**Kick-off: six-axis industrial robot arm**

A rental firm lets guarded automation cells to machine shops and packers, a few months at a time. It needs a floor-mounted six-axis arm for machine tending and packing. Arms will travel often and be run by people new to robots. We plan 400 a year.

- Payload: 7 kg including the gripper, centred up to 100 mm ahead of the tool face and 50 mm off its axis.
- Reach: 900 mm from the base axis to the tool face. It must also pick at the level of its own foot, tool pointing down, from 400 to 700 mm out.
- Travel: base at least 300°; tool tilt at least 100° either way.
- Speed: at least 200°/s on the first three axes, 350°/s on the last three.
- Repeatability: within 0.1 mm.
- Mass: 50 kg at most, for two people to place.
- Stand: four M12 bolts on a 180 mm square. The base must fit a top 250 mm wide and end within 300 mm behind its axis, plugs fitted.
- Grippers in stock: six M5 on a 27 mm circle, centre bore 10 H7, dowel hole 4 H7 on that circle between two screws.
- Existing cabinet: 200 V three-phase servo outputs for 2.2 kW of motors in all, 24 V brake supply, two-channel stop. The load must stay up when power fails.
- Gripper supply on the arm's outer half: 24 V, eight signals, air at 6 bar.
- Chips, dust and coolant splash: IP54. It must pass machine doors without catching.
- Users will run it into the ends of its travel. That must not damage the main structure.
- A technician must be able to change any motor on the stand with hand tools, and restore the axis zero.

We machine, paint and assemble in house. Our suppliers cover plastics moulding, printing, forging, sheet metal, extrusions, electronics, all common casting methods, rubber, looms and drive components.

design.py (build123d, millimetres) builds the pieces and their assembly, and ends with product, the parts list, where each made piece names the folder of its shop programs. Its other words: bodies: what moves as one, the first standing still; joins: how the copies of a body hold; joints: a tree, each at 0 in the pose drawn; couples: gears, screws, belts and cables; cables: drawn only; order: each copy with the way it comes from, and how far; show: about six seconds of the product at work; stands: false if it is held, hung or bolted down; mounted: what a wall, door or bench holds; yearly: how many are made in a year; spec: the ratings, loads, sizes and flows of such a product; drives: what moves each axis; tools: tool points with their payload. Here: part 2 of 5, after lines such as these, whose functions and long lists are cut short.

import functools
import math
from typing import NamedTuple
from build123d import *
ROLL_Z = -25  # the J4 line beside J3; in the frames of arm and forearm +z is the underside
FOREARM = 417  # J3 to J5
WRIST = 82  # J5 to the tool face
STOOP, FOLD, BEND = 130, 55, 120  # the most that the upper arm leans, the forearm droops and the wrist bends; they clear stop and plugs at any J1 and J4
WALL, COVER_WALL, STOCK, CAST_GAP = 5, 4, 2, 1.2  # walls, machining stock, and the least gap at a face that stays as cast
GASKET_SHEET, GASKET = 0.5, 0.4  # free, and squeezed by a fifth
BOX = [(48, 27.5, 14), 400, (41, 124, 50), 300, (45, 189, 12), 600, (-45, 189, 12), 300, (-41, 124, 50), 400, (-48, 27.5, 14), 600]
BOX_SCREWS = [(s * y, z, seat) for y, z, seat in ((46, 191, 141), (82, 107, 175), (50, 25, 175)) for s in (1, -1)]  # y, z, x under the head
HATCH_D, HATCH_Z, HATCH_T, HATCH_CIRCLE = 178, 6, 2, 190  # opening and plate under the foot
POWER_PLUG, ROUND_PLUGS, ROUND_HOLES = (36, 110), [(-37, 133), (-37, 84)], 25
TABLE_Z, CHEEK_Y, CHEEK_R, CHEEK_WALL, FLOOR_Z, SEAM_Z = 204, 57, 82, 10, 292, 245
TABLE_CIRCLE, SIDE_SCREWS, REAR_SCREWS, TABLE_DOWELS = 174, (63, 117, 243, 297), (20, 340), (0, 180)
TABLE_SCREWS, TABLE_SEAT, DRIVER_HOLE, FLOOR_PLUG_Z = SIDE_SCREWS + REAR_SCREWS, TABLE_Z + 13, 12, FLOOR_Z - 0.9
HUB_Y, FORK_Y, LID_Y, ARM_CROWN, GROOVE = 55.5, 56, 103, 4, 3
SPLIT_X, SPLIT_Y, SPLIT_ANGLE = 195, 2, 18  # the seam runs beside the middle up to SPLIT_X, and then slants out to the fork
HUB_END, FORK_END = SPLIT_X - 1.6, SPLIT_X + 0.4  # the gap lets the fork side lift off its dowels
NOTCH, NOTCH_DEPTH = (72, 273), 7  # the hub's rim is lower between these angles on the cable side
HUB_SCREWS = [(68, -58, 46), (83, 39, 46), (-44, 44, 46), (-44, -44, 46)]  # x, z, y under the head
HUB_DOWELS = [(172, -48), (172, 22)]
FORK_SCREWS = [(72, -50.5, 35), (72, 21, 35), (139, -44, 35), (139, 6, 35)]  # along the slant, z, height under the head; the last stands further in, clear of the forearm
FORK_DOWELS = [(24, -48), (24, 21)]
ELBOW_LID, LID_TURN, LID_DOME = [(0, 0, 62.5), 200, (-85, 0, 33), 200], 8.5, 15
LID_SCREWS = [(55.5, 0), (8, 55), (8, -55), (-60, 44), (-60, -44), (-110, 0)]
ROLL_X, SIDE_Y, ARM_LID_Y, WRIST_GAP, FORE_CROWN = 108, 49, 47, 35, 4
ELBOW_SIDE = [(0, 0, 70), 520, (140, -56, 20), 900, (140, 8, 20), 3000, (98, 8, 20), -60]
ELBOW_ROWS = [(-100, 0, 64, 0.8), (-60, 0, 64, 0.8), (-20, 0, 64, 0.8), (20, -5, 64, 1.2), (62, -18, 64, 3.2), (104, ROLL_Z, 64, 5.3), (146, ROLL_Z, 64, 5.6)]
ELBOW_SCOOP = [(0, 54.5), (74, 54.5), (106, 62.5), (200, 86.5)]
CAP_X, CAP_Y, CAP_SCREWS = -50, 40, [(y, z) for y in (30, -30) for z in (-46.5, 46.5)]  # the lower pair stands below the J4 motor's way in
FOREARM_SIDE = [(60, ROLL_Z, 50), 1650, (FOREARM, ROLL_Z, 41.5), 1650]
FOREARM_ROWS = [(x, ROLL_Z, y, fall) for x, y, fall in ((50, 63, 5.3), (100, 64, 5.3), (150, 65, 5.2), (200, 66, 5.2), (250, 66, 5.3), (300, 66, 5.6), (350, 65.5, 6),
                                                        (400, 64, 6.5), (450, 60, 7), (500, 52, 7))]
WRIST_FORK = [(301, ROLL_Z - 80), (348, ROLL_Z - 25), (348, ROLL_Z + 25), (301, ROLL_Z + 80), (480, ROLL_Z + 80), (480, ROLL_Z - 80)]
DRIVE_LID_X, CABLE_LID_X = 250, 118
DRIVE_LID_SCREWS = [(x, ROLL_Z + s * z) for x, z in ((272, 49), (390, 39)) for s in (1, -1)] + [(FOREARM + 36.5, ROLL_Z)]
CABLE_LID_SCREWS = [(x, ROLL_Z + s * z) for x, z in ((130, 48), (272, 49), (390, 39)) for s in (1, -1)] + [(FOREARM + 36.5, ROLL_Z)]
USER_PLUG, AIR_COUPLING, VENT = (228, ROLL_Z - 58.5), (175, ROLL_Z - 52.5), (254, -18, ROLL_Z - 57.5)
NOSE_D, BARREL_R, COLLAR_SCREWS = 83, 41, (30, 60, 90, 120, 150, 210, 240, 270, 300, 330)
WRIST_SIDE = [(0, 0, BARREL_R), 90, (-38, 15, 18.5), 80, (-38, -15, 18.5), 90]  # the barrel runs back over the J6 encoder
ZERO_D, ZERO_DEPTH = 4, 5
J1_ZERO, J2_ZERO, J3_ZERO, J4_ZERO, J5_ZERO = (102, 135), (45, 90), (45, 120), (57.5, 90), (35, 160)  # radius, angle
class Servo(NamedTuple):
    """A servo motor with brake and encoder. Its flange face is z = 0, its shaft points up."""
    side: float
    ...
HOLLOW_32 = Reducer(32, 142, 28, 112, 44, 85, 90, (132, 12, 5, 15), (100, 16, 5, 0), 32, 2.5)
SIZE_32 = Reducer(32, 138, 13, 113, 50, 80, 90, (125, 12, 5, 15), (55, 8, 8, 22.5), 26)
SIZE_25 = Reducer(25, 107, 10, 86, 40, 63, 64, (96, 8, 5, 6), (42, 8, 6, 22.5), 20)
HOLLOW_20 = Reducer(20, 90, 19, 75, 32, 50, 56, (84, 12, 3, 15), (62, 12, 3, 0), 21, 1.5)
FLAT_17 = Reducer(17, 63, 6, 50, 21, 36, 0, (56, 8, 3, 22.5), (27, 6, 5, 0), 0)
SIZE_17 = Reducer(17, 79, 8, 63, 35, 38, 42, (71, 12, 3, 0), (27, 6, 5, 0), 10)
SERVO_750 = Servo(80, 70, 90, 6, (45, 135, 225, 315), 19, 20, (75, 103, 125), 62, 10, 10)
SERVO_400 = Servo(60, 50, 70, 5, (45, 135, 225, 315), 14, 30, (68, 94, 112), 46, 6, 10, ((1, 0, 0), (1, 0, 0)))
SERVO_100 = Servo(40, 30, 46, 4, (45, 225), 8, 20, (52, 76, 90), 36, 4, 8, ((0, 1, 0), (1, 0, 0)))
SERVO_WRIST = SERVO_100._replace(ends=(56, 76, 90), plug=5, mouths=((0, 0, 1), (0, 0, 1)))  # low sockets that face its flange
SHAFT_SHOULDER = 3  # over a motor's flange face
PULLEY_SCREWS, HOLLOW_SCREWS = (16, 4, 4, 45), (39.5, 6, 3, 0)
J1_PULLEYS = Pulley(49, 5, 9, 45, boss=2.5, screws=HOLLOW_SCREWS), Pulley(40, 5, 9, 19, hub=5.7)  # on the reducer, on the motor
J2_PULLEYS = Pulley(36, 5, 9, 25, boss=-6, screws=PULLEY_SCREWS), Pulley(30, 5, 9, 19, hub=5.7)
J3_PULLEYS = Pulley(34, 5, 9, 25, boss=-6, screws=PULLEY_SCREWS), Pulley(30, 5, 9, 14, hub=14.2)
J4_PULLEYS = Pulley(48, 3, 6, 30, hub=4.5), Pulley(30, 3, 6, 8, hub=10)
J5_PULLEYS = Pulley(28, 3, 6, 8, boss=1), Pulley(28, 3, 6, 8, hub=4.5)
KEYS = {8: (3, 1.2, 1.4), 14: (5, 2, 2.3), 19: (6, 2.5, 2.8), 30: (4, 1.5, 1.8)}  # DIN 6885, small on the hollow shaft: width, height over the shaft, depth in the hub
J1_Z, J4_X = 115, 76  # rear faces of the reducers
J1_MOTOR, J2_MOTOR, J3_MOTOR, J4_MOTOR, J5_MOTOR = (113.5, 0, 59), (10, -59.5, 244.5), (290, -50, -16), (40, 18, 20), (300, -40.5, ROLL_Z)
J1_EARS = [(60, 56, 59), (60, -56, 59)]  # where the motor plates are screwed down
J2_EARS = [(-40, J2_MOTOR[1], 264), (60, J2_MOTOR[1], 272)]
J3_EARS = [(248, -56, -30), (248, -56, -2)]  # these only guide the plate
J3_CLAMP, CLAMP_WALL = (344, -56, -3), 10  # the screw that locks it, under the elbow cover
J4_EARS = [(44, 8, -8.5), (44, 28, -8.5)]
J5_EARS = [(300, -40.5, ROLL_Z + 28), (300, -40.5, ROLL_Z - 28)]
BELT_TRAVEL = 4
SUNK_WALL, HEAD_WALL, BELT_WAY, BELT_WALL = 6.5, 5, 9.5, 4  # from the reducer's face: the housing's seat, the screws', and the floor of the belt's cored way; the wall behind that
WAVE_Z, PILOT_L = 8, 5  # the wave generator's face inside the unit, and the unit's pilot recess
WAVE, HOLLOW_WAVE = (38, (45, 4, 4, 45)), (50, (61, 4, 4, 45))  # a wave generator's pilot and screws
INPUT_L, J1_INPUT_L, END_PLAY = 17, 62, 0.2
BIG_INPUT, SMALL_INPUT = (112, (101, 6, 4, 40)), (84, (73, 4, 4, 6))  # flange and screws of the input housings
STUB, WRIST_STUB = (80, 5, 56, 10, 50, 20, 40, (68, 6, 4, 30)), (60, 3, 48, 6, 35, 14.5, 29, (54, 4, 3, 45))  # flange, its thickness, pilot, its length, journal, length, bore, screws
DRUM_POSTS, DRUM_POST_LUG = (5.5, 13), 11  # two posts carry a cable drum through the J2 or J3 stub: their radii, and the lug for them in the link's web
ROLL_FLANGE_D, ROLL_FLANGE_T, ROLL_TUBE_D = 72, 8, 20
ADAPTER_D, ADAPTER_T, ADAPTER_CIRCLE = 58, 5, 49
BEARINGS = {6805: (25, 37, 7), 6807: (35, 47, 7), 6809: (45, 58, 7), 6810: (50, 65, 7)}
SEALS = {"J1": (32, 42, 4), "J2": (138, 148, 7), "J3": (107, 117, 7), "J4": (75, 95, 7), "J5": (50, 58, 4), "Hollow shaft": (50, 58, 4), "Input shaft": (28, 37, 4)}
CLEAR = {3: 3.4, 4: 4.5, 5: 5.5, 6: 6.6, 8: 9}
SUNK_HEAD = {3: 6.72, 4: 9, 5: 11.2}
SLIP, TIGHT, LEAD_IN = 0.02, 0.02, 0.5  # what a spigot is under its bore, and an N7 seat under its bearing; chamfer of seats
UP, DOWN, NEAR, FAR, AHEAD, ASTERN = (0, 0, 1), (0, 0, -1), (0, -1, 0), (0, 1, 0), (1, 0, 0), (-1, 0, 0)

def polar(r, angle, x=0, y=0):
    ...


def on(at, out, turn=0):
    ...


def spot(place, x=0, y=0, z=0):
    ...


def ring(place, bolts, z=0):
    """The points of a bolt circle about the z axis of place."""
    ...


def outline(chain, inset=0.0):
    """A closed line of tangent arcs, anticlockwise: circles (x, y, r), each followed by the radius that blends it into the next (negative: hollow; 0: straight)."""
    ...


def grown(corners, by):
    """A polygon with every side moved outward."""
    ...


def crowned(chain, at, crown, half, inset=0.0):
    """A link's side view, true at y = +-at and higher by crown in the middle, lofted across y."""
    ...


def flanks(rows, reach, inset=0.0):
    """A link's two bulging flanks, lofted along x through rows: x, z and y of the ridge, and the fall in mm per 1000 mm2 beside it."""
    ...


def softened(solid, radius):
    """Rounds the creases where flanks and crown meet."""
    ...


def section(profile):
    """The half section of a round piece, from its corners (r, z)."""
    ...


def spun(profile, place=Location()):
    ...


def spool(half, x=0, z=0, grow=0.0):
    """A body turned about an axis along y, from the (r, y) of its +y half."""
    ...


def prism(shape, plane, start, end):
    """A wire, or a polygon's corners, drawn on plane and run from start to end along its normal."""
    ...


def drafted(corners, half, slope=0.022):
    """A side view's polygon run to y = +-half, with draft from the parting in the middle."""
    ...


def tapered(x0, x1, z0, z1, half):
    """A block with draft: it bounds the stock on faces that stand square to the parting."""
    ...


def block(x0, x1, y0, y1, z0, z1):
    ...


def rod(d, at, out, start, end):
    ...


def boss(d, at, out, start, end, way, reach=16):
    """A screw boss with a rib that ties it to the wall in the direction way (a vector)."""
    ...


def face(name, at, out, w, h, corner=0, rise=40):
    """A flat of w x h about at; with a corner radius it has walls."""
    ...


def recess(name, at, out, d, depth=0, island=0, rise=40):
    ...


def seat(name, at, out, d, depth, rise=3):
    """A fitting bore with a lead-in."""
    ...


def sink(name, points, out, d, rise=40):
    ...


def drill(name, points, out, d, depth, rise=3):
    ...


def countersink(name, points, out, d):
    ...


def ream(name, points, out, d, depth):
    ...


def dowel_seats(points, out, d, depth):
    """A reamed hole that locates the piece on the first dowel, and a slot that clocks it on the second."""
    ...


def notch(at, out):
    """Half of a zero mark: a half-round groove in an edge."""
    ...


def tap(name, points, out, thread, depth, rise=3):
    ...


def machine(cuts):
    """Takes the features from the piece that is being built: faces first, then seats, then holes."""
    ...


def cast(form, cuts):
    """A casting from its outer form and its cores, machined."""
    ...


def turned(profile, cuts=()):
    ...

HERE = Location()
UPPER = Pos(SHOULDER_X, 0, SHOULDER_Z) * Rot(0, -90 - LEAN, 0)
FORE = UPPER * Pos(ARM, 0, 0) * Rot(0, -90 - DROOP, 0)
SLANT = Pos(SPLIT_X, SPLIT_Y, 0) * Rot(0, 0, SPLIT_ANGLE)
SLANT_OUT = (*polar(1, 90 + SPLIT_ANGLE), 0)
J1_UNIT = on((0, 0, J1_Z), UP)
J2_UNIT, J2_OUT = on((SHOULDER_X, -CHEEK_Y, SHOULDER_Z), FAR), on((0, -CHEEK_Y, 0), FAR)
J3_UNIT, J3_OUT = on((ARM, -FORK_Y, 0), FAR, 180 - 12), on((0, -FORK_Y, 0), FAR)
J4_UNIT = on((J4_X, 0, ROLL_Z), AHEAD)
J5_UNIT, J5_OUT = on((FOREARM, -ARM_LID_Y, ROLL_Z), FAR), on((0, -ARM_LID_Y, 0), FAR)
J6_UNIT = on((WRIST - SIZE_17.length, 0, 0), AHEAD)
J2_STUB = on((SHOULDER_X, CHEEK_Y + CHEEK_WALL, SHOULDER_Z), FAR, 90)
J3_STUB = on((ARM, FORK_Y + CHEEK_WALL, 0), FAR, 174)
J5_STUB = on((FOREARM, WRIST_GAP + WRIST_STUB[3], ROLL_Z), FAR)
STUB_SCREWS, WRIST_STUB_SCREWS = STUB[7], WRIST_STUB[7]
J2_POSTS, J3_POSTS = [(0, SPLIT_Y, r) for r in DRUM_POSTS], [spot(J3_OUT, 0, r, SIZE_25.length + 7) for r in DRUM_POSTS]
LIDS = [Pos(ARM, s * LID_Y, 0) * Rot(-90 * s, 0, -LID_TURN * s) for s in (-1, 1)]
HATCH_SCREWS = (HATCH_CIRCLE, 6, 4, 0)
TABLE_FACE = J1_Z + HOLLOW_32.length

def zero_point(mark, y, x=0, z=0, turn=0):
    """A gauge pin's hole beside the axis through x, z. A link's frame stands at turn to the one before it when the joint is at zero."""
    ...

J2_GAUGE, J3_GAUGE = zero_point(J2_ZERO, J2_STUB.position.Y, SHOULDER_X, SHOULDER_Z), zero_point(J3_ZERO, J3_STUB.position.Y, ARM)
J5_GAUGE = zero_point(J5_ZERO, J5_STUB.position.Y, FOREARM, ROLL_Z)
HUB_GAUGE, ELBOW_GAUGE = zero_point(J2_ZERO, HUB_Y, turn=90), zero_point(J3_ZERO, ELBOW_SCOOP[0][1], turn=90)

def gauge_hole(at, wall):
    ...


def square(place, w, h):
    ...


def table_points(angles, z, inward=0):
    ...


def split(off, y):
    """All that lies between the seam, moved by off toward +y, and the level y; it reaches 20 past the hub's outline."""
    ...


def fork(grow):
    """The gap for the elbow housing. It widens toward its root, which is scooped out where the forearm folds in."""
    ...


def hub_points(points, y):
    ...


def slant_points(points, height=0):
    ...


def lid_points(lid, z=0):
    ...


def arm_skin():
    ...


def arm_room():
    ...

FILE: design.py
@functools.cache
def hub_side_form():
    notch = drafted([(0, 0), *[polar(140, NOTCH[0] + (NOTCH[1] - NOTCH[0]) * k / 4) for k in range(5)]], 70,
                    -0.022) - spool([(0, 65), (CHEEK_R - NOTCH_DEPTH, 65), (CHEEK_R - NOTCH_DEPTH + 3.5, 0.01)])
    hull = (arm_skin() & block(-100, SPLIT_X + 5, SPLIT_Y - STOCK, 100, -100, 100)) - notch
    rim = prism([(0, 0), *[polar(140, NOTCH[0] - 4 + (NOTCH[1] - NOTCH[0] + 8) * k / 4) for k in range(5)]], Plane.XZ, -70, 30) - rod(2 * 70.5, (0, 0, 0), FAR, -40, 80)
    room = (arm_room() & block(-100, HUB_END - WALL + 0.5, -18, 100, -100, 100)).cut(rim, rod(78, (0, HUB_Y, 0), FAR, -12, 5), boss(10, HUB_GAUGE, FAR, -10, 4, ASTERN, 10))
    return hull, [room + rod(58, (0, HUB_Y, 0), FAR, -20, 18), block(HUB_END, SPLIT_X + 20, -18, 85, -80, 55)]


HUB_SIDE_CUTS = [
    face("joint face", (55, SPLIT_Y, 0), NEAR, 320, 220),
    *dowel_seats(hub_points(HUB_DOWELS, SPLIT_Y), NEAR, 4, 7),
    drill("screws", hub_points(HUB_SCREWS, SPLIT_Y), NEAR, CLEAR[6], HUB_SCREWS[0][2] - 1),
    seat("idle bearing", (0, HUB_Y, 0), FAR, BEARINGS[6810][1] - TIGHT, 8),
    ream("zero pin", [HUB_GAUGE], FAR, ZERO_D, ZERO_DEPTH),
    sink("screw heads", [(x, y, z) for x, z, y in HUB_SCREWS], FAR, 11),
]


def make_hub_side():
    return cast(hub_side_form(), HUB_SIDE_CUTS)


@functools.cache
def fork_side_form():
    hull = arm_skin() & block(SPLIT_X - 5, 600, -3, 130, -100, 100)
    room = (arm_room() & block(SPLIT_X + WALL, 600, -10, 140, -100, 100)) - rod(10, J3_GAUGE, FAR, -CHEEK_WALL, STOCK - 0.5)
    under = (split(-STOCK, -20) & block(SPLIT_X - 20, 600, -30, 100, -88, 88)).fuse(fork(0) & block(0, 600, -20, 100, -100, 100),
        block(SPLIT_X - 20, FORK_END, -20, 85, -88, 88))
    return hull, [room + rod(STUB[2] - 2 * STOCK, spot(J3_STUB), FAR, -20, 6), under]


FORK_SIDE_CUTS = [
    face("slanted joint face", spot(SLANT, 78), tuple(-Vector(SLANT_OUT)), 196, 220, 10, rise=8),
    *dowel_seats(slant_points(FORK_DOWELS), tuple(-Vector(SLANT_OUT)), 4, 7),
    *[face("open screw seat", spot(SLANT, u, h, z - 8), SLANT_OUT, 10, 26, 4.5) for u, z, h in FORK_SCREWS[:1]],
    sink("screw heads", [spot(SLANT, u, h, z) for u, z, h in FORK_SCREWS[1:]], SLANT_OUT, 9.5),
    drill("screws", [spot(SLANT, u, h, z) for u, z, h in FORK_SCREWS], SLANT_OUT, CLEAR[5], FORK_SCREWS[0][2] + 1),
    face("cover face", (410, LID_Y, 0), FAR, 260, 180),
    recess("stub face", spot(J3_STUB), FAR, STUB[0] + 4, rise=5),
    seat("stub pilot", spot(J3_STUB), FAR, STUB[2], CHEEK_WALL + 1),
    tap("stub screws", ring(J3_STUB, STUB_SCREWS), FAR, 4, CHEEK_WALL + 2),
    *gauge_hole(J3_GAUGE, CHEEK_WALL),
    tap("cover screws", lid_points(LIDS[1]), FAR, 4, 10),
]


def make_fork_side():
    return cast(fork_side_form(), FORK_SIDE_CUTS)


@functools.cache
def elbow_cover_form():
    def dome(drop):
        rings = [(k, 3 + LID_DOME * (1 - k**2.3) - drop) for k in (1.3, 1.1, 0.9, 0.7, 0.5, 0.3, 0.1)]
        return Solid.make_loft([Plane((-10 * (1 - k), 0, z)) * outline([tuple(v * k for v in c) if isinstance(c, tuple) else c * k for c in ELBOW_LID])
                                for k, z in rings])
    hull = dome(0) & prism(outline(ELBOW_LID), Plane.XY, -STOCK, 30)
    room = dome(COVER_WALL) & prism(outline(ELBOW_LID, 4.5), Plane.XY, -12, 30)
    return hull, [room.cut(*[boss(11, (x, y, 0), UP, -20, 20, (x + 10, y, 0), 6) for x, y in LID_SCREWS])]


LID_SEAT = 2
ELBOW_COVER_CUTS = [face("rim", (-28, 0, 0), DOWN, 210, 150), sink("screw heads", lid_points(HERE, LID_SEAT), UP, 8),
                    drill("screws", lid_points(HERE, LID_SEAT), UP, CLEAR[4], LID_SEAT + 1)]


def make_elbow_cover():
    return cast(elbow_cover_form(), ELBOW_COVER_CUTS)


# Elbow housing and its cap

def elbow_side(inset):
    return crowned(ELBOW_SIDE, SIDE_Y, FORE_CROWN, 70, inset)


@functools.cache
def elbow_housing_form():
    web_y, side_y, axis = SIZE_25.length - FORK_Y, ELBOW_SCOOP[0][1], (0, 0, ROLL_Z)
    hull = softened(elbow_side(0) & flanks(ELBOW_ROWS, 85) & block(-100, ROLL_X + 2 * STOCK, -100, 100, -100, 100), 5) & spool(ELBOW_SCOOP) & tapered(-100,
        ROLL_X + 1.5 * STOCK, -100, 100, 100)
    room = elbow_side(WALL) & flanks(ELBOW_ROWS, 85, WALL) & spool(ELBOW_SCOOP, grow=-WALL) & block(-100, ROLL_X - 10, -100, 100, -100, 100)
    across = on((0, 0, 0), FAR)
    pot = spun([(0, web_y + 9), (27, web_y + 9), (27, web_y + 6), (46, web_y + 6), (49.5, web_y + 2), (49.5, -39), (64, -39), (64, -70), (0, -70)], across)
    bulkhead = block(J4_X - 10, J4_X + STOCK, -80, 80, -100, 100)
    shelf = block(J4_EARS[0][0] + 1.5, J4_EARS[0][0] + 7, -12, 60, -13.5, -2.5).fuse(*[rod(9, p, AHEAD, -STOCK, 3) for p in J4_EARS])
    bosses = [boss(9, (CAP_X, y, z), AHEAD, -40, 9, (0, 0, z), 10) for y, z in CAP_SCREWS] + [boss(10, ELBOW_GAUGE, FAR, -10, 4, Vector(0, side_y, 0) - ELBOW_GAUGE, 10)]
    room = room.cut(pot, bulkhead, shelf, rod(76, (0, side_y, 0), FAR, -11, 5), *bosses)
    pocket = spun([(0, -5), (10, -5), (10, web_y - 2 * STOCK), (45, web_y - 2 * STOCK), (45, -44), (55.5, -44), (55.5, -75), (0, -75)], across)
    pocket -= boss(DRUM_POST_LUG, (0, web_y, J3_POSTS[0][2]), FAR, -2 * STOCK, 9, DOWN)
    mouths = [rod(58, (0, side_y, 0), FAR, -20, 20), rod(HOLLOW_20.pilot - 2 * STOCK, axis, AHEAD, J4_X - 14, J4_X + 6),
              rod(SEALS["J4"][1] - 2 * STOCK, axis, AHEAD, ROLL_X - 14, ROLL_X + 25)]
    return hull, [room.fuse(pocket, *mouths, block(-95, CAP_X - STOCK, STOCK - CAP_Y, CAP_Y - STOCK, -66, 66))]


ELBOW_HOUSING_CUTS = [
    seat("J3 seal", (0, -ELBOW_SCOOP[0][1], 0), NEAR, SIZE_25.flange + 10, 7),
    recess("floor before the reducer's housing", spot(J3_OUT, z=SIZE_25.length - 2), NEAR, SIZE_25.drum + 3, rise=5),
    seat("J3 output pilot", spot(J3_OUT, z=SIZE_25.length - 2), NEAR, SIZE_25.output, 2),
    seat("idle bearing", (0, ELBOW_SCOOP[0][1], 0), FAR, BEARINGS[6810][1] - TIGHT, 8),
    recess("under the output screws", spot(J3_OUT, z=SIZE_25.length + 7), FAR, 56, rise=5),
    drill("J3 output screws", ring(J3_OUT, SIZE_25.out_bolts, SIZE_25.length + 7), FAR, CLEAR[6], 10),
    tap("drum posts", J3_POSTS, FAR, 4, 9.5),
    ream("zero pin", [ELBOW_GAUGE], FAR, ZERO_D, ZERO_DEPTH),
    face("front", (ROLL_X - 0.5, 0, ROLL_Z), AHEAD, 160, 150),
    seat("J4 seal", (ROLL_X - 0.5, 0, ROLL_Z), AHEAD, SEALS["J4"][1], 12),
    recess("reducer face", spot(J4_UNIT), AHEAD, HOLLOW_20.flange + 4, rise=5),
    seat("reducer pilot", spot(J4_UNIT), AHEAD, HOLLOW_20.pilot, 11),
    tap("J4 reducer screws", ring(J4_UNIT, HOLLOW_20.bolts), AHEAD, 3, 7.5),
    notch((ROLL_X - 0.5, *polar(*J4_ZERO, 0, ROLL_Z)), AHEAD),
    face("cap seat", (CAP_X, 0, 0), ASTERN, 2 * CAP_Y, 150, 8),
    sink("motor plate pads", J4_EARS, ASTERN, 10, rise=4),
    tap("motor plate screws", J4_EARS, ASTERN, 4, 9),
    tap("cap screws", [(CAP_X, y, z) for y, z in CAP_SCREWS], ASTERN, 3, 7),
]


def make_elbow_housing():
    return cast(elbow_housing_form(), ELBOW_HOUSING_CUTS)


CAP_HALF = CAP_Y - 0.15


@functools.cache
def elbow_cap_form():
    half = CAP_HALF + STOCK
    plan = [(CAP_X + STOCK, -half), (CAP_X + STOCK, half), (-80, half - 0.7), (-80, 0.7 - half)]
    room = elbow_side(COVER_WALL) & block(-90, CAP_X + 18, -CAP_Y - 12, CAP_Y + 12, -44, 44)
    return elbow_side(0) & prism(plan, Plane.XY, -80, 80), [room.cut(*[boss(9, (CAP_X, y, z), AHEAD, -30, 30, (0, 0, z), 6) for y, z in CAP_SCREWS])]


CAP_HEADS = [(CAP_X - 2, y, z) for y, z in CAP_SCREWS]
ELBOW_CAP_CUTS = [face("rim", (CAP_X, 0, 0), AHEAD, 100, 140), sink("screw heads", CAP_HEADS, ASTERN, 6), drill("screws", CAP_HEADS, ASTERN, CLEAR[3], 3),
                  *[face("side", (CAP_X - 12, s * CAP_HALF, 0), (0, s, 0), 50, 140) for s in (1, -1)]]


def make_elbow_cap():
    return cast(elbow_cap_form(), ELBOW_CAP_CUTS)


# Forearm and its covers

def forearm_side(inset):
    return crowned(FOREARM_SIDE, SIDE_Y, FORE_CROWN, 72, inset)


@functools.cache
def forearm_skin():
    return softened(forearm_side(0) & flanks(FOREARM_ROWS, 75) & block(ROLL_X - 2 * STOCK, 499, -100, 100, -100, 100), 5)


FOREARM_LIDS = {-1: (DRIVE_LID_X, DRIVE_LID_SCREWS), 1: (CABLE_LID_X, CABLE_LID_SCREWS)}
ROLL_FACE = J4_X + HOLLOW_20.length + ROLL_FLANGE_T
ROLL_OUT, ROLL_SCREWS = on((ROLL_FACE, 0, ROLL_Z), AHEAD), (34, 8, 4, 22.5)
ROLL_WEB, ACCESS_D, FOREARM_POST, WRIST_POST = 8, 42, (205, -53, ROLL_Z), (217, 10, ROLL_Z + 28)


def lid_bosses(s, y0, y1):
    return [boss(9, (x, 0, z), (0, s, 0), y0, y1, (0, 0, z - ROLL_Z) if z != ROLL_Z else AHEAD, 8) for x, z in FOREARM_LIDS[s][1]]


def wrist_gap(grow):
    """The gap for the wrist body, scalloped where its nose sweeps past the cheeks."""
    half, centre = NOSE_D / 2 + CAST_GAP + grow, (FOREARM, 0, ROLL_Z)
    fan = prism([(FOREARM, ROLL_Z)] + [polar(90, a, FOREARM, ROLL_Z) for a in range(-BEND, BEND + 1, BEND // 2)], Plane.XZ, -half, half)
    ends = [rod(2 * half + 1, centre, (polar(1, a)[0], 0, polar(1, a)[1]), 20, 80) for a in (BEND, -BEND)]
    scallop = fan.fuse(*ends) & (rod(140, centre, FAR, -60, 60) - spool([(0, 61), (48.6 - grow, 61), (42.6 - grow, 31)], FOREARM, ROLL_Z))
    return prism(grown(WRIST_FORK, grow), Plane.XZ, -WRIST_GAP - 1.5 * grow, WRIST_GAP + 1.5 * grow) + scallop

@functools.cache
def forearm_form():
    axis, deck_y, wall = (0, 0, ROLL_Z), WRIST_GAP + WRIST_STUB[3] + STOCK, WALL - 0.5
    lids = [prism([(x + STOCK + 0.5, s * (ARM_LID_Y + STOCK)), (500, s * (ARM_LID_Y + STOCK)), (500, s * 80), (x + STOCK - 0.5, s * 80)], Plane.XY, -110, 60)
            for s, (x, _) in FOREARM_LIDS.items()]
    hull = forearm_skin().cut(*lids) & tapered(ROLL_X - 1.5 * STOCK, 500, -110, 60, 100)
    inside = flanks(FOREARM_ROWS, 75, wall) & block(ROLL_FACE + ROLL_WEB - 2, 499, -100, 40, -110, 60)
    inside = inside.cut(block(DRIVE_LID_X - 4, DRIVE_LID_X + 6, -42, -80, -110, 60)).fuse(*[block(x + 6, 499, s * 30, s * 70, -110, 60)
        for s, (x, _) in FOREARM_LIDS.items()])
    pads = [rod(d, (FOREARM, 0, ROLL_Z), (0, s, 0), 30, deck_y) for s, d in ((-1, FLAT_17.flange), (1, WRIST_STUB[0] + 2))]
    pads += [rod(ACCESS_D + 2, axis, AHEAD, ROLL_FACE, ROLL_FACE + ROLL_WEB + STOCK), rod(48, (AIR_COUPLING[0], 0, AIR_COUPLING[1]), UP, -10, 7),
             rod(44, (USER_PLUG[0], 0, USER_PLUG[1]), UP, -10, 6)]
    pads += [rod(12, FOREARM_POST, FAR, -12, STOCK), boss(11, WRIST_POST, FAR, -7, STOCK, UP, 24), rod(10, J5_GAUGE, FAR, -8, STOCK - 0.5)]
    pads += [rod(12, VENT, UP, -10, 5.5)] + [boss(13, p, FAR, -STOCK, 6, (0, 0, p[2] - ROLL_Z), 30) for p in J5_EARS]
    room = ((forearm_side(wall) & inside) - wrist_gap(wall)).cut(*pads).cut(*lid_bosses(-1, 37, 68), *lid_bosses(1, 37, 68))
    pocket, floor = ROLL_FLANGE_D / 2 + 1 - STOCK, ROLL_FACE - 2 - STOCK
    ways = [rod(ACCESS_D, axis, AHEAD, 335, 356), spun([(0, 80), (pocket, 80), (pocket, floor), (13, floor), (13, ROLL_FACE + 14), (0, ROLL_FACE + 14)], on(axis, AHEAD)),
            rod(FLAT_17.drum - 2 * STOCK, (FOREARM, 0, ROLL_Z), NEAR, 30, 46), rod(WRIST_STUB[2] - 2 * STOCK, (FOREARM, 0, ROLL_Z), FAR, 30, 46)]
    return hull, [room.fuse(*ways), wrist_gap(0)]


USER_SOCKET, AIR_SOCKET = on((USER_PLUG[0], 0, USER_PLUG[1]), DOWN), on((AIR_COUPLING[0], 0, AIR_COUPLING[1]), DOWN)
VENT_SOCKET = on(VENT, DOWN)
FOREARM_CUTS = [
    face("rear face", (ROLL_X + 0.5, 0, ROLL_Z), ASTERN, 160, 150),
    recess("room for the output flange", (ROLL_FACE - 2, 0, ROLL_Z), ASTERN, ROLL_FLANGE_D + 2),
    notch((ROLL_X + 0.5, *polar(*J4_ZERO, 0, ROLL_Z)), ASTERN),
    seat("J4 output pilot", (ROLL_FACE - 2, 0, ROLL_Z), ASTERN, HOLLOW_20.output, 2),
    drill("J4 output screws", ring(ROLL_OUT, ROLL_SCREWS), ASTERN, CLEAR[4], ROLL_WEB + 3),
    *[cut for s, (x, screws) in FOREARM_LIDS.items() for cut in (face("cover face", ((x + 476) / 2, s * ARM_LID_Y, ROLL_Z), (0, s, 0), 476 - x, 160, 10),
                                                                 tap("cover screws", [(u, s * ARM_LID_Y, z) for u, z in screws], (0, s, 0), 3, 7.5))],
    recess("reducer face", spot(J5_UNIT, z=FLAT_17.flange_t), NEAR, FLAT_17.flange + 0.6, rise=10),
    seat("reducer pilot", spot(J5_UNIT, z=FLAT_17.flange_t), NEAR, FLAT_17.drum, 7),
    tap("reducer screws", ring(J5_UNIT, FLAT_17.bolts, FLAT_17.flange_t), NEAR, 3, 7.5),
    face("motor plate pads", J5_MOTOR, NEAR, 28, 76, 6, rise=4),
    tap("motor plate screws", J5_EARS, NEAR, 4, 8),
    face("under the output screws", (ROLL_FACE + ROLL_WEB + 11, -23, ROLL_Z), FAR, 22, 66, 10, rise=48),
    recess("stub face", spot(J5_STUB), FAR, WRIST_STUB[0] + 3, rise=8),
    seat("stub pilot", spot(J5_STUB), FAR, WRIST_STUB[2], 7),
    tap("stub screws", ring(J5_STUB, WRIST_STUB_SCREWS), FAR, 3, 7.5),
    *gauge_hole(J5_GAUGE, WRIST_STUB[3]),
    sink("pads of the tie posts", [FOREARM_POST, WRIST_POST], FAR, 14, rise=4),
    tap("tie posts", [FOREARM_POST, WRIST_POST], FAR, 4, 8.5),
    face("user socket flat", spot(USER_SOCKET), DOWN, 36, 36, 5),
    recess("user socket hole", spot(USER_SOCKET), DOWN, 22, 7),
    tap("user socket screws", square(USER_SOCKET, ROUND_HOLES, ROUND_HOLES), DOWN, 3, 8),
    recess("air coupling recess", spot(AIR_SOCKET), DOWN, 39),
    tap("air coupling, M20 x 1.5", [spot(AIR_SOCKET)], DOWN, 20, 11),
    sink("purge valve seat", [VENT], DOWN, 12),
    tap("purge valve", [VENT], DOWN, 5, 7.5),
]


def make_forearm():
    return cast(forearm_form(), FOREARM_CUTS)


@functools.cache
def forearm_cover_form(s):
    x, y = FOREARM_LIDS[s][0] + CAST_GAP, ARM_LID_Y + GASKET - STOCK
    hull = forearm_skin() & prism([(x, s * y), (498, s * y), (498, s * 80), (x + 0.8, s * 80)], Plane.XY, -110, 60)
    room = forearm_side(WALL - 0.5) & flanks(FOREARM_ROWS, 75, 3.5) & block(x + WALL - 0.5, 498, s * 30, s * 80, -110, 60)
    return hull, [room.cut(*lid_bosses(s, 20, 80))]


def forearm_heads(s):
    return [(x, s * (ARM_LID_Y + GASKET + (2 if z != ROLL_Z else 6)), z) for x, z in FOREARM_LIDS[s][1]]


def forearm_cover_cuts(s):
    return [face("rim", (300, s * (ARM_LID_Y + GASKET), ROLL_Z), (0, -s, 0), 400, 150), sink("screw heads", forearm_heads(s), (0, s, 0), 6),
            drill("screws", forearm_heads(s), (0, s, 0), CLEAR[3], 7)]


def make_forearm_drive_cover():
    return cast(forearm_cover_form(-1), forearm_cover_cuts(-1))


def make_forearm_cable_cover():
    return cast(forearm_cover_form(1), forearm_cover_cuts(1))


# Wrist body

WRIST_Y, UNIT_X, SEAL_FLOOR = WRIST_GAP - 1.5, WRIST - SIZE_17.length, FLAT_17.length - ARM_LID_Y - 2
COLLAR_X, WRIST_WEB, MOTOR_ROOM, BEARING_SHOULDER = UNIT_X + SIZE_17.flange_t, 4.5, (-23, 24), 43
COLLAR_POINTS = [spot(J6_UNIT, *polar(SIZE_17.bolts[0] / 2, a)) for a in COLLAR_SCREWS]


@functools.cache
def wrist_body_form():
    barrel = Solid.make_loft([Plane.XZ.offset(y) * outline(WRIST_SIDE, inset)
                              for y, inset in ((-WRIST_Y, 1), (1 - WRIST_Y, 0), (0, -1.5), (WRIST_Y - 1, 0), (WRIST_Y, 1))], ruled=True)
    nose = rod(NOSE_D, (0, 0, 0), AHEAD, 12, WRIST) & tapered(0, COLLAR_X + 1.5 * STOCK, -60, 60, 60)
    hull = barrel + (nose & spool([(0, WRIST_Y - 0.2), (44.5, WRIST_Y - 0.2), (46.5, 44), (90, 44)]))
    room = prism(outline(WRIST_SIDE, 4), Plane.XZ, -30, 30).fuse(rod(56, (0, 0, 0), AHEAD, 0, 40)) & block(-70, 50, *MOTOR_ROOM, -40, 40)
    room += block(-47, -10, 0, 27.5, -13, 13)  # the way of the encoder's lead to the stub
    room -= rod(BEARING_SHOULDER - 2, spot(J5_OUT, z=FLAT_17.length), FAR, 0, WRIST_WEB + STOCK)
    mouth = spun([(0, 35), (27.5, 35), (27.5, UNIT_X + STOCK), (37.5, UNIT_X + STOCK), (37.5, 80), (0, 80)], on((0, 0, 0), AHEAD))
    return hull, [room.fuse(mouth, rod(BEARING_SHOULDER - 2 * STOCK, (0, 0, 0), FAR, 20, 50))]


WRIST_SCREWS = ring(J5_OUT, FLAT_17.out_bolts, FLAT_17.length + WRIST_WEB)
WRIST_BODY_CUTS = [
    seat("J5 seal", (0, -WRIST_Y, 0), NEAR, FLAT_17.drum + 8, WRIST_Y + SEAL_FLOOR),
    seat("J5 output pilot", (0, SEAL_FLOOR, 0), NEAR, FLAT_17.output, 2),
    drill("J5 output screws", ring(J5_OUT, FLAT_17.out_bolts, FLAT_17.length), NEAR, CLEAR[5], WRIST_WEB + STOCK + 0.5),
    seat("idle bearing", (0, WRIST_Y, 0), FAR, BEARINGS[6807][1] - TIGHT, 7),
    recess("under the output screws", spot(J5_OUT, z=FLAT_17.length + WRIST_WEB), FAR, BEARING_SHOULDER, rise=60),
    countersink("J5 output screws", WRIST_SCREWS, FAR, SUNK_HEAD[5]),
    ream("zero pin", [zero_point(J5_ZERO, WRIST_Y)], FAR, ZERO_D, ZERO_DEPTH),
    face("nose", (COLLAR_X, 0, 0), AHEAD, 100, 100),
    seat("J6 reducer", (COLLAR_X, 0, 0), AHEAD, SIZE_17.flange, SIZE_17.flange_t),
    recess("room for adapter, motor flange and screws", (UNIT_X, 0, 0), AHEAD, ADAPTER_D + 1, ADAPTER_T + 9, rise=3),
    tap("collar screws", COLLAR_POINTS, AHEAD, 3, 6),
]


def make_wrist_body():
    return cast(wrist_body_form(), WRIST_BODY_CUTS)


# Turntable, on the J1 output under the shoulder

TABLE_HUB, TABLE_RIM, TUBE_COLLAR, TUBE_Z = TABLE_FACE + 12, TABLE_Z - 10, (38, 2), TABLE_FACE + HOLLOW_32.boss


@functools.cache
def turntable_form():
    """A cone that stands straight on the reducer's output ring."""
    low, top, floor = TABLE_FACE - STOCK, TABLE_Z + STOCK, TABLE_HUB + STOCK
    hull = spun([(0, low), (63, low), (81, TABLE_RIM - STOCK), (93.6, TABLE_RIM - STOCK), (94, top), (0, top)])
    return hull, [spun([(0, top + 20), (78, top + 20), (78, top), (76, 198), (61, floor + 3), (56, floor), (0, floor)])]


TURNTABLE_CUTS = [
    face("underside", (0, 0, TABLE_FACE), DOWN, 140, 140, rise=5),
    seat("J1 output pilot", (0, 0, TABLE_FACE), DOWN, HOLLOW_32.output, HOLLOW_32.boss + 0.5),
    recess("collar of the cable tube", (0, 0, TUBE_Z), DOWN, TUBE_COLLAR[0] + 1, TUBE_COLLAR[1], rise=1),
    face("rim", (0, 0, TABLE_Z), UP, 200, 200, rise=5),
    face("room for the J2 motor plate", (J2_MOTOR[0] + 30, J2_MOTOR[1] - 2, TABLE_Z - 3), UP, 30, 14, 5, rise=5),
    recess("hub", (0, 0, TABLE_HUB), UP, HOLLOW_32.drum, rise=5),
    seat("cable way", (0, 0, TABLE_HUB), UP, HOLLOW_32.bore + 2, 8.5),
    drill("J1 output screws", ring(J1_UNIT, HOLLOW_32.out_bolts, TABLE_HUB - J1_Z), UP, CLEAR[5], 13),
    tap("shoulder screws", table_points(TABLE_SCREWS, TABLE_Z), UP, 6, 14),
    *dowel_seats(table_points(TABLE_DOWELS, TABLE_Z), UP, 5, 12),
]


def make_turntable():
    return cast(turntable_form(), TURNTABLE_CUTS)


# Turned pieces, each a half section (r, z) and its holes

FLANGE_T, RING_Z, RING_CORD, STUB_PLAY = 4, 2, 1.5, 0.3
PULLEY_SEAT, PULLEY_WEB, WAVE_RIM, NOSE_WALL = 3.5, 5, 5.5, 3
J1_SEAL_Z, SHAFT_SEAL_Z = WAVE_Z + 1.5, 3.3


def sunk_screws(name, bolts, z, length):
    """Holes for countersunk screws that go in upward from the face z."""
    return [drill(name, ring(HERE, bolts, z), DOWN, CLEAR[bolts[2]], length, rise=1), countersink(name, ring(HERE, bolts, z), DOWN, SUNK_HEAD[bolts[2]])]


def input_housing(unit, lid, bearing, length, wave, wall):
    """Carries a reducer's input on two bearings behind a lip seal, and centres the reducer in its wall."""
    r, bore, width, c = unit.pilot / 2 - SLIP, (BEARINGS[bearing][1] - TIGHT) / 2, BEARINGS[bearing][2], LEAD_IN
    under, groove, room = -wall - FLANGE_T, r - 1.15, wave[1][0] / 2 + WAVE_RIM + 1
    outside = [(r - c, PILOT_L - c), (r, PILOT_L - 2 * c), (r, RING_Z + 1), (groove, RING_Z + 1), (groove, RING_Z - 1), (r, RING_Z - 1), (r, -wall),
               (lid[0] / 2, -wall), (lid[0] / 2, under), (bore + NOSE_WALL, under), (bore + NOSE_WALL, -length)]
    inside = [(bore + c, -length), (bore, c - length), (bore, width - length), (bore - 2, width - length), (bore - 2, -1 - width), (bore, -1 - width),
              (bore, SHAFT_SEAL_Z - c), (bore + c, SHAFT_SEAL_Z), (room, SHAFT_SEAL_Z), (room, PILOT_L - c)]
    return outside + inside, sunk_screws("flange screws", lid[1], under, FLANGE_T + 1)


def input_shaft(p, seal, wave, bore, length):
    """Screwed to a wave generator and to the pulley p. The seal runs on its collar, which bears on the inner bearing; the journal is ground to js5.

    A hollow one holds the seal that runs on the cable tube."""
    c, low, top, end = LEAD_IN, WAVE_Z - 4, WAVE_Z + 1.8, -length - END_PLAY - PULLEY_SEAT
    r, land, collar, spigot, flange = p.bore / 2, (p.bore - SLIP) / 2, seal[0] / 2, (wave[0] - SLIP) / 2, wave[1][0] / 2 + WAVE_RIM
    gland, floor = SEALS["J1"][1] / 2, J1_SEAL_Z - SEALS["J1"][2]
    inside = [(gland + 0.3, top), (gland, top - 0.3), (gland, floor), (bore / 2, floor)] if bore else [(0, top)]
    profile = [(bore / 2, end), (r - c, end), (land, end + c), (land, -length), (r, -length), (r, -1), (collar - c, -1), (collar, 0), (collar, low - c), (collar + c, low),
               (flange, low), (flange, WAVE_Z), (spigot, WAVE_Z), (spigot, top - c), (spigot - c, top), *inside]
    return profile, [*sunk_screws("wave generator screws", wave[1], low, 4.2), tap("pulley screws", ring(HERE, p.screws, end), DOWN, p.screws[2], 2 * p.screws[2] + 0.5)]


def stub(flange, t, pilot, pilot_l, journal, length, bore, screws, *holes):
    """The hollow axle of an idle cheek; the harness runs through it.

    The journal is ground to js5, and floats in its bearing. The pilot has play, so that the bearing centres the stub before its screws are tightened."""
    c, seat_r = LEAD_IN, (pilot - STUB_PLAY) / 2
    profile = [(bore / 2 + 1, -length), (journal / 2 - c, -length), (journal / 2, c - length), (journal / 2, -pilot_l + 0.2), (seat_r - c, -pilot_l + 0.2),
               (seat_r, c - pilot_l + 0.2), (seat_r, 0),
               (flange / 2, 0), (flange / 2, t), (bore / 2 + 1, t), (bore / 2, t - 1), (bore / 2, 1 - length)]
    return profile, [drill("flange screws", ring(HERE, screws, t), UP, CLEAR[screws[2]], t + 0.2), *holes]


def cable_tube(d, wall, length, collar):
    """Turns with a reducer's output, and keeps the harness off its fast input. Retaining compound holds it in the bore d, and seals it."""
    bore, r, t = d / 2 - wall, (d - 0.05) / 2, TUBE_COLLAR[1] - 0.2
    return [(bore + 0.5, -length), (r - 0.3, -length), (r, 0.3 - length), (r, 0), (collar / 2, 0), (collar / 2, t), (bore + 0.5, t), (bore, t - 0.5),
            (bore, 0.5 - length)], []


def output_flange(unit):
    """Screwed to the J4 reducer's output ring; it brings the forearm's screws in to where a driver reaches them through the fork."""
    r, pilot, bore, low, floor, c = ROLL_FLANGE_D / 2, unit.output / 2, ROLL_TUBE_D / 2, -ROLL_FLANGE_T, unit.boss + 0.5 - ROLL_FLANGE_T, LEAD_IN
    profile = [(pilot - c, 0), (pilot - SLIP / 2, -c), (pilot - SLIP / 2, -2.5), (r - 1, -2.5), (r, -4.5), (r, low), (pilot + c, low), (pilot, low + c), (pilot, floor),
               (bore, floor), (bore, -c), (bore + c, 0)]
    heads = ring(HERE, unit.out_bolts, FLANGE_HEADS)
    return profile, [sink("screw heads", heads, UP, 6), drill("reducer screws", heads, UP, CLEAR[3], 3), tap("forearm screws", ring(HERE, ROLL_SCREWS), UP, 4, 1.5 - floor)]


HOLLOW_BORE, FLANGE_HEADS = HOLLOW_32.bore + 2, -5.6
ADAPTER_SCREWS, J6_MOTOR_SCREWS = (ADAPTER_CIRCLE, 4, 3, 0), (SERVO_WRIST.circle, 2, 4, 45)
J1_INPUT_HOUSING = input_housing(HOLLOW_32, BIG_INPUT, 6809, J1_INPUT_L, HOLLOW_WAVE, CHEEK_WALL)
J2_INPUT_HOUSING = input_housing(SIZE_32, BIG_INPUT, 6805, INPUT_L, WAVE, SUNK_WALL)
J3_INPUT_HOUSING = input_housing(SIZE_25, SMALL_INPUT, 6805, INPUT_L, WAVE, SUNK_WALL)
HOLLOW_SHAFT = input_shaft(J1_PULLEYS[0], SEALS["Hollow shaft"], HOLLOW_WAVE, HOLLOW_BORE, J1_INPUT_L)
INPUT_SHAFT = input_shaft(J2_PULLEYS[0], SEALS["Input shaft"], WAVE, 0, INPUT_L)
DUCT_SCREWS = [polar(20, s * 150) for s in (1, -1)]
ARM_STUB, SMALL_STUB = stub(*STUB), stub(*WRIST_STUB, tap("guide screws", [(*p, WRIST_STUB[1]) for p in DUCT_SCREWS], UP, 3, 6.5))
J1_TUBE, J4_TUBE = cable_tube(HOLLOW_32.bore, 1.5, 127, TUBE_COLLAR[0]), cable_tube(ROLL_TUBE_D, 1, 66, 23)
J4_FLANGE = output_flange(HOLLOW_20)
J6_ADAPTER = ([(SERVO_WRIST.pilot / 2, 0.5 - ADAPTER_T), (SERVO_WRIST.pilot / 2 + 0.5, -ADAPTER_T), (ADAPTER_D / 2, -ADAPTER_T), (ADAPTER_D / 2, 0),
               ((SIZE_17.pilot - SLIP) / 2, 0),
               ((SIZE_17.pilot - SLIP) / 2, 2.5), (SIZE_17.pilot / 2 - 0.5, 3), (SERVO_WRIST.pilot / 2, 3)],
              [drill("reducer screws", ring(HERE, ADAPTER_SCREWS, -ADAPTER_T), DOWN, CLEAR[3], ADAPTER_T + 0.2),
               tap("motor screws", ring(HERE, J6_MOTOR_SCREWS, -ADAPTER_T), DOWN, 4, ADAPTER_T + 1.5)])


def make_j1_input_housing():
    return turned(*J1_INPUT_HOUSING)


def make_j2_input_housing():
    return turned(*J2_INPUT_HOUSING)


def make_j3_input_housing():
    return turned(*J3_INPUT_HOUSING)


def make_hollow_input_shaft():
    return turned(*HOLLOW_SHAFT)


def make_input_shaft():
    return turned(*INPUT_SHAFT)


def make_arm_stub():
    return turned(*ARM_STUB)


def make_wrist_stub():
    return turned(*SMALL_STUB)


def make_j1_cable_tube():
    return turned(*J1_TUBE)


def make_j4_cable_tube():
    return turned(*J4_TUBE)


def make_j4_output_flange():
    return turned(*J4_FLANGE)


def make_j6_adapter():
    return turned(*J6_ADAPTER)


# Pulleys

END_RECESS = (13, 3.2)  # for the washer and screw that hold a keyed pulley without a hub


def flange_t(p):
    """On a pulley with a hub the flange is thick enough for the set screw, which so stays out of the belt's track; on a sunk one it makes up the web."""
    return min(p.hub, p.form.set_screw + 2) or max(p.form.flange, PULLEY_WEB + PULLEY_SEAT - p.face - p.boss)


def pulley_blank(p):
    low, top, rim, bore = -(p.hub or flange_t(p)), p.face + p.boss, p.r + p.form.back + 0.3, p.bore / 2
    neck, hub = bore + (1.75 if p.screws else 1), bore + 5  # a keyway cuts right through the boss
    profile = [(hub, low), (hub, -flange_t(p))] * (p.hub > flange_t(p)) + [(rim, -flange_t(p)), (rim, 0), (p.r, 0), (p.r, p.face)]
    cuts = []
    if p.boss > 0:
        profile += [(neck, p.face), (neck, top)]
    if p.boss < 0:  # its teeth reach over the nose of the input housing
        cup = BEARINGS[6805][1] / 2 + NOSE_WALL + 0.8
        profile += [(cup, p.face), (cup, top)]
        cuts += [recess("relief for the outer ring", (0, 0, top), UP, 2 * cup, 0.6, 2 * neck, rise=3)]
    profile += [(bore + 0.3, top), (bore, top - 0.3)]
    if p.screws:
        floor, hole = top - PULLEY_SEAT, HOLLOW_BORE / 2 * (p.screws == HOLLOW_SCREWS)
        cuts += [drill("shaft screws", ring(HERE, p.screws, floor), UP, CLEAR[p.screws[2]], floor - low + 0.5)]
        return profile + [(bore, floor), (hole, floor), (hole, low)], cuts
    if p.hub:
        return profile + [(bore, low + 0.3), (bore + 0.3, low)], [tap("set screw", [(rim, 0, -flange_t(p) / 2)], AHEAD, p.form.set_screw, rim - bore + 1)]
    return profile + [(bore, low + END_RECESS[1]), (END_RECESS[0] / 2, low + END_RECESS[1]), (END_RECESS[0] / 2, low)], []


def tooth_tip(p):
    """The centre of the radius between the rim and a groove that lies along x."""
    across = p.form.groove / 2 + p.form.tip
    return Vector(math.sqrt((p.r - p.form.tip) ** 2 - across**2), across)


def toothed(p):
    """The outline of the teeth: round grooves and rounded tips."""
    tip, half, pitch, root = tooth_tip(p), p.form.groove / 2, 360 / p.teeth, p.r - p.form.depth
    crest = tip.normalized() * p.r
    side = [Edge.make_line((root + half, half), (tip.X, half)), Edge.make_tangent_arc((tip.X, half), AHEAD, crest)]
    one = [Edge.make_three_point_arc((root + half, -half), (root, 0), (root + half, half)), *side, *[edge.mirror(Plane.XZ) for edge in side],
           Edge.make_three_point_arc(crest, polar(p.r, pitch / 2), Vector(crest.X, -crest.Y).rotate(Axis.Z, pitch))]
    return Face(Wire([edge.rotate(Axis.Z, k * pitch) for k in range(p.teeth) for edge in one]))


def pulley(p):
    profile, holes = pulley_blank(p)
    with BuildPart() as piece:
        revolve(section(profile), Axis.Z)
        with BuildSketch():
            Circle(p.r + 1)
            add(toothed(p), mode=Mode.SUBTRACT)
        extrude(amount=p.face, mode=Mode.SUBTRACT)
        if not p.screws:
            with BuildSketch():
                Rectangle(p.bore / 2 + KEYS[p.bore][2], KEYS[p.bore][0], align=(Align.MIN, Align.CENTER))
            extrude(amount=30, both=True, mode=Mode.SUBTRACT)
        machine(holes)
    return piece.part


def make_j1_reducer_pulley():
    return pulley(J1_PULLEYS[0])


def make_j1_motor_pulley():
    return pulley(J1_PULLEYS[1])


def make_j2_reducer_pulley():
    return pulley(J2_PULLEYS[0])


def make_j2_motor_pulley():
    return pulley(J2_PULLEYS[1])


def make_j3_reducer_pulley():
    return pulley(J3_PULLEYS[0])


def make_j3_motor_pulley():
    return pulley(J3_PULLEYS[1])


def make_j4_reducer_pulley():
    return pulley(J4_PULLEYS[0])


def make_j4_motor_pulley():
    return pulley(J4_PULLEYS[1])


def make_j5_reducer_pulley():
    return pulley(J5_PULLEYS[0])


def make_j5_motor_pulley():
    return pulley(J5_PULLEYS[1])


# Belt drives

class Drive(NamedTuple):
    """A motor on a slotted plate, belted to a reducer. Places are in the frame of the link that carries them."""
    link: str
    frame: Location
    unit_at: Location
    servo: Servo
    servo_at: Location
    pulleys: tuple
    shoulder: float  # where the reducer's pulley ends, along the reducer
    ears: list
    thread: float
    plate_t: float

    def seen(self, point):
        """A point of the link, as the motor's flange sees it."""
        return (self.servo_at.inverse() * Pos(point)).position

    @property
    def centre(self):
        """The reducer's axis, as the motor's flange sees it."""
        return self.seen(spot(self.unit_at))

    @property
    def driven_at(self):
        """The reducer's pulley, with its hub or boss against the shoulder."""
        p = self.pulleys[0]
        return self.unit_at * (Pos(0, 0, self.shoulder - p.hub) * Rot(180, 0, 0) if p.hub else Pos(0, 0, self.shoulder - p.boss - p.face))

    @property
    def wheel_at(self):
        """The motor's pulley, with its flange across the belt from that of the reducer's."""
        return Pos(0, 0, SHAFT_SHOULDER + self.pulleys[1].hub)

    @property
    def pull(self):
        return math.degrees(math.atan2(self.centre.Y, self.centre.X))

    @property
    def span(self):
        return math.hypot(self.centre.X, self.centre.Y)


J1_DRIVE = Drive("base", HERE, J1_UNIT, SERVO_750, on(J1_MOTOR, DOWN, -90), J1_PULLEYS, -J1_INPUT_L - END_PLAY, J1_EARS, 6, 6)
J2_DRIVE = Drive("shoulder", HERE, J2_UNIT, SERVO_750, on(J2_MOTOR, NEAR, 180), J2_PULLEYS, -INPUT_L - END_PLAY, J2_EARS, 5, 6)
J3_DRIVE = Drive("upper arm", UPPER, J3_UNIT, SERVO_400, on(J3_MOTOR, NEAR, 180), J3_PULLEYS, -INPUT_L - END_PLAY, J3_EARS, 5, 6)
J4_DRIVE = Drive("elbow", FORE, J4_UNIT, SERVO_100, on(J4_MOTOR, AHEAD, -90), J4_PULLEYS, -11, J4_EARS, 4, 4)
J5_DRIVE = Drive("forearm", FORE, J5_UNIT, SERVO_100, on(J5_MOTOR, NEAR, 180), J5_PULLEYS, 0, J5_EARS, 4, 4)
J6_MOTOR = J6_UNIT * Pos(0, 0, -ADAPTER_T)
POST, POST_L = (56, 0, J1_MOTOR[2] - J1_DRIVE.plate_t), 25  # the post under the J1 motor plate that holds the harness clear of the belt
BASE_PLUGS = {s: Pos(120, s * 52, J1_MOTOR[2]) for s in (1, -1)}  # on that plate the harness plugs into the rear cover's leads: power, signals
BASE_PLUG, BASE_PLUG_SCREWS = (40, 18, 26), [(s * 26, 0, 0) for s in (1, -1)]
GUIDE_D, GUIDE_L = 6, 7  # the shoulder of a screw that guides the J3 plate


def wrapped(circles):
    """The line of a band that is drawn tight round circles (x, y, r)."""
    touched = [max(circles, key=lambda c: polar(c[0], a)[0] + polar(c[1], a)[1] + c[2]) for a in range(1, 361, 2)]
    return outline([item for c in dict.fromkeys(touched) for item in (c, 0)])


def motor_holes(servo):
    return [polar(servo.circle / 2, a) for a in servo.holes]


def motor_plate_face(drive):
    """The plate without its tapped holes. Its slots let the motor move toward the reducer."""
    ears, corner = [tuple(drive.seen(p))[:2] for p in drive.ears], drive.servo.side / 10
    corners = [(*polar(math.sqrt(2) * (drive.servo.side / 2 - corner), a), corner) for a in range(45, 360, 90)]
    corners += [(*polar(s * BELT_TRAVEL / 2, drive.pull, *e), drive.thread + (3 if drive is J3_DRIVE else 1.5)) for e in ears for s in (1, -1)]
    corners += [(x, y, 6.5) for cut in motor_plate_holes(drive)[1:] for x, y, _ in cut.points]
    with BuildSketch() as plate:
        make_face(wrapped(corners).edges())
        Circle(drive.servo.pilot / 2 + 0.15, mode=Mode.SUBTRACT)
        with Locations(*ears):
            SlotCenterToCenter(BELT_TRAVEL, GUIDE_D + 0.3 if drive is J3_DRIVE else CLEAR[drive.thread], rotation=drive.pull, mode=Mode.SUBTRACT)
        if drive is J1_DRIVE:  # open bays, out of which the harness lifts with its plugs on
            with Locations(*[drive.seen(spot(at, y=s * BASE_PLUG[1] / 2)) for s, at in BASE_PLUGS.items()]):
                RectangleRounded(2 * BASE_PLUG[1], BASE_PLUG[0], 3, mode=Mode.SUBTRACT)
        if drive is J3_DRIVE:  # on its way in it passes the boss of the last fork side screw
            with Locations(tuple(drive.seen(spot(SLANT, FORK_SCREWS[-1][0], -9, FORK_SCREWS[-1][1] + 3)))[:2]):
                Circle(10, mode=Mode.SUBTRACT)
    return plate.sketch


def motor_plate_holes(drive):
    def through(name, points, thread):
        return tap(name, [(*tuple(p)[:2], drive.plate_t) for p in points], UP, thread, drive.plate_t + 2)
    holes = [through("motor screws", motor_holes(drive.servo), drive.servo.thread)]
    if drive is J1_DRIVE:
        holes += [through("tie post", [drive.seen(POST)], 4), through("plug screws", [drive.seen(spot(at, *p)) for at in BASE_PLUGS.values() for p in BASE_PLUG_SCREWS], 3)]
    return holes + [through("clamp screw", [drive.seen(J3_CLAMP)], 5)] * (drive is J3_DRIVE)


def plate(shape, t, holes=()):
    with BuildPart() as piece:
        extrude(shape, t, dir=UP)
        machine(holes)
    return piece.part


def motor_plate(drive):
    return plate(motor_plate_face(drive), drive.plate_t, motor_plate_holes(drive))


def make_j1_motor_plate():
    return motor_plate(J1_DRIVE)


def make_j2_motor_plate():
    return motor_plate(J2_DRIVE)


def make_j3_motor_plate():
    return motor_plate(J3_DRIVE)


def make_j4_motor_plate():
    return motor_plate(J4_DRIVE)


def make_j5_motor_plate():
    return motor_plate(J5_DRIVE)


# Sheet pieces and gaskets

def bottom_plate_face():
    with BuildSketch() as sheet:
        Circle(HATCH_CIRCLE / 2 + 5.5)
        with PolarLocations(HATCH_CIRCLE / 2, HATCH_SCREWS[1]):
            Circle(CLEAR[4] / 2, mode=Mode.SUBTRACT)
    return sheet.sketch


def make_bottom_plate():
    return plate(bottom_plate_face(), HATCH_T)


def gasket_face(chain, screws, thread, start=-500):
    """A band inside a cover's outline, from x = start on, with an eye for each screw."""
    def inside(inset):
        return Face(outline(chain, inset)) & Pos(start + inset + 500, 0) * Face.make_rect(1000, 1000)
    with BuildSketch() as sheet:
        add(inside(0.3))
        add(inside(4.5), mode=Mode.SUBTRACT)
        with Locations(*screws):
            Circle(2.1 * thread)
        add(inside(0.3), mode=Mode.INTERSECT)
        with Locations(*screws):
            Circle(CLEAR[thread] / 2, mode=Mode.SUBTRACT)
    return sheet.sketch

GASKETS = {"rear": (BOX, [s[:2] for s in BOX_SCREWS], 4), "elbow": (ELBOW_LID, LID_SCREWS, 4),
           "drive": (FOREARM_SIDE, DRIVE_LID_SCREWS, 3, DRIVE_LID_X + 1), "cable": (FOREARM_SIDE, CABLE_LID_SCREWS, 3, CABLE_LID_X + 1)}


def make_rear_gasket():
    return plate(gasket_face(*GASKETS["rear"]), GASKET_SHEET)


def make_elbow_gasket():
    return plate(gasket_face(*GASKETS["elbow"]), GASKET_SHEET)


def make_forearm_drive_gasket():
    return plate(gasket_face(*GASKETS["drive"]), GASKET_SHEET)


def make_forearm_cable_gasket():
    return plate(gasket_face(*GASKETS["cable"]), GASKET_SHEET)


# The harness crosses J2, J3 and J5 in slack loops, under the covers of the cable side

class Loop(NamedTuple):
    """Lines that lie round a joint's axis like a clock spring, from a tie on a flag to a tie on a drum that turns with the next link. They bend, and don't twist.
    Both frames stand on the stub's face, with x toward their tie."""
    links: tuple
    flag_at: Location
    drum_at: Location
    hand: int  # 1 if the lines run anticlockwise to the drum
    bands: tuple  # the inner and the outer band, each laced flat, from its lowest line up
    floor: float  # under the bands
    flag: float  # x of the face that the outer band is tied to
    drum: float  # radius
    core: float  # radius of the scroll that leads the lines from the tie into the drum
    gap: float  # the angle by which the drum's wall is open for them
    wall: float
    top: float

    @property
    def thickness(self):
        return sum(max(map(line_d, band)) for band in self.bands)

    @property
    def height(self):
        return max(sum(map(line_d, band)) for band in self.bands)

    @property
    def flag_top(self):
        return self.floor + self.height - 2

    def place(self, name):
        """A line's middle, out from the inner side of the bands and up from their floor."""
        inner, outer = self.bands
        band = inner if name in inner else outer
        half = max(map(line_d, band)) / 2
        return half if band is inner else self.thickness - half, sum(map(line_d, band[:band.index(name)])) + line_d(name) / 2

    def tie_ways(self, x0, x1):
        """A slot under the bands and a notch over them."""
        return [block(x0, x1, -TIE_WAY[0] / 2, TIE_WAY[0] / 2, z0, z1) for z0, z1 in ((self.floor - TIE_WAY[1], self.floor), (self.floor + self.height, self.top))]


def line_d(name):
    return LINES[name][0] if name in LINES else PAIR_PITCH


PAIR_D, PAIR_PITCH = 2.2, 2.3  # the J6 motor's leads are six pairs
TIE_WAY, FLAG_SKEW, POST_TURN = (4.4, 1.6), 15, 35  # a tie's slot; the angles by which a flag stands past its foot, and the posts past the drum's tie
J2_FACE, J3_FACE, J5_FACE = J2_STUB * Pos(0, 0, STUB[1]), UPPER * J3_STUB * Pos(0, 0, STUB[1]), FORE * J5_STUB * Pos(0, 0, WRIST_STUB[1])
FLAG_TURN, WRIST_FLAG_X, WRIST_FLAG_W = 120 + FLAG_SKEW, -45, 10
J2_LOOP = Loop(("shoulder", "upper arm"), J2_FACE * Rot(0, 0, -FLAG_TURN), UPPER * on((0, J2_FACE.position.Y, 0), FAR, POST_TURN - 90), -1,
               (["J4 encoder", "J5 encoder", "J6 encoder", "air", "user", "J3 encoder"], ["J4 power", "J5 power", "J6 power", "J3 power"]),
               floor=8, flag=59, drum=26, core=15, gap=100, wall=2, top=43)
J3_LOOP = Loop(("upper arm", "elbow"), J3_FACE * Rot(0, 0, FLAG_TURN), FORE * on((0, J3_FACE.position.Y, 0), FAR, 90 - POST_TURN), 1,
               (["J4 encoder", "user", "J5 encoder", "J6 encoder", "air"], ["J4 power", "J5 power", "J6 power"]),
               floor=13, flag=50, drum=22, core=14, gap=120, wall=2, top=39)
J5_LOOP = Loop(("forearm", "wrist"), J5_FACE * Pos(WRIST_FLAG_X, 0, 0) * Rot(0, 0, -90), J5_FACE, 1, tuple([(k, n) for n in (-1, 0, 1)] for k in (1, 0)),
               floor=3.7, flag=26, drum=15, core=6.4, gap=65, wall=1.5, top=12)

POST_FLATS, DRUM_POST_L = 6, 100
SLEEVE_GAP, SLEEVE_T, DRUM_BOSS, DRUM_SOCKET, DRUM_WEB = 1, 1.2, 10.5, 10, 13  # the boss has a socket for the posts, and a web under the screws
POST_SPOTS = {loop.hand: [polar(r, loop.hand * POST_TURN) for r in DRUM_POSTS] for loop in (J2_LOOP, J3_LOOP)}


def post_top(loop, posts):
    return posts[0][1] + DRUM_POST_L - loop.drum_at.position.Y


def scroll(loop):
    """The plan of a drum's wall, and of the core that runs into it at the tie."""
    with BuildSketch() as plan:
        Circle(loop.drum)
        Circle(loop.drum - loop.wall, mode=Mode.SUBTRACT)
        Polygon(*[(0, 0), *[polar(2 * loop.drum, loop.hand * loop.gap * k / 2) for k in range(3)]][::loop.hand], align=None, mode=Mode.SUBTRACT)
        with Locations((loop.drum - loop.core, 0)):
            Circle(loop.core)
            Circle(loop.core - loop.wall, mode=Mode.SUBTRACT)
    return plan.sketch
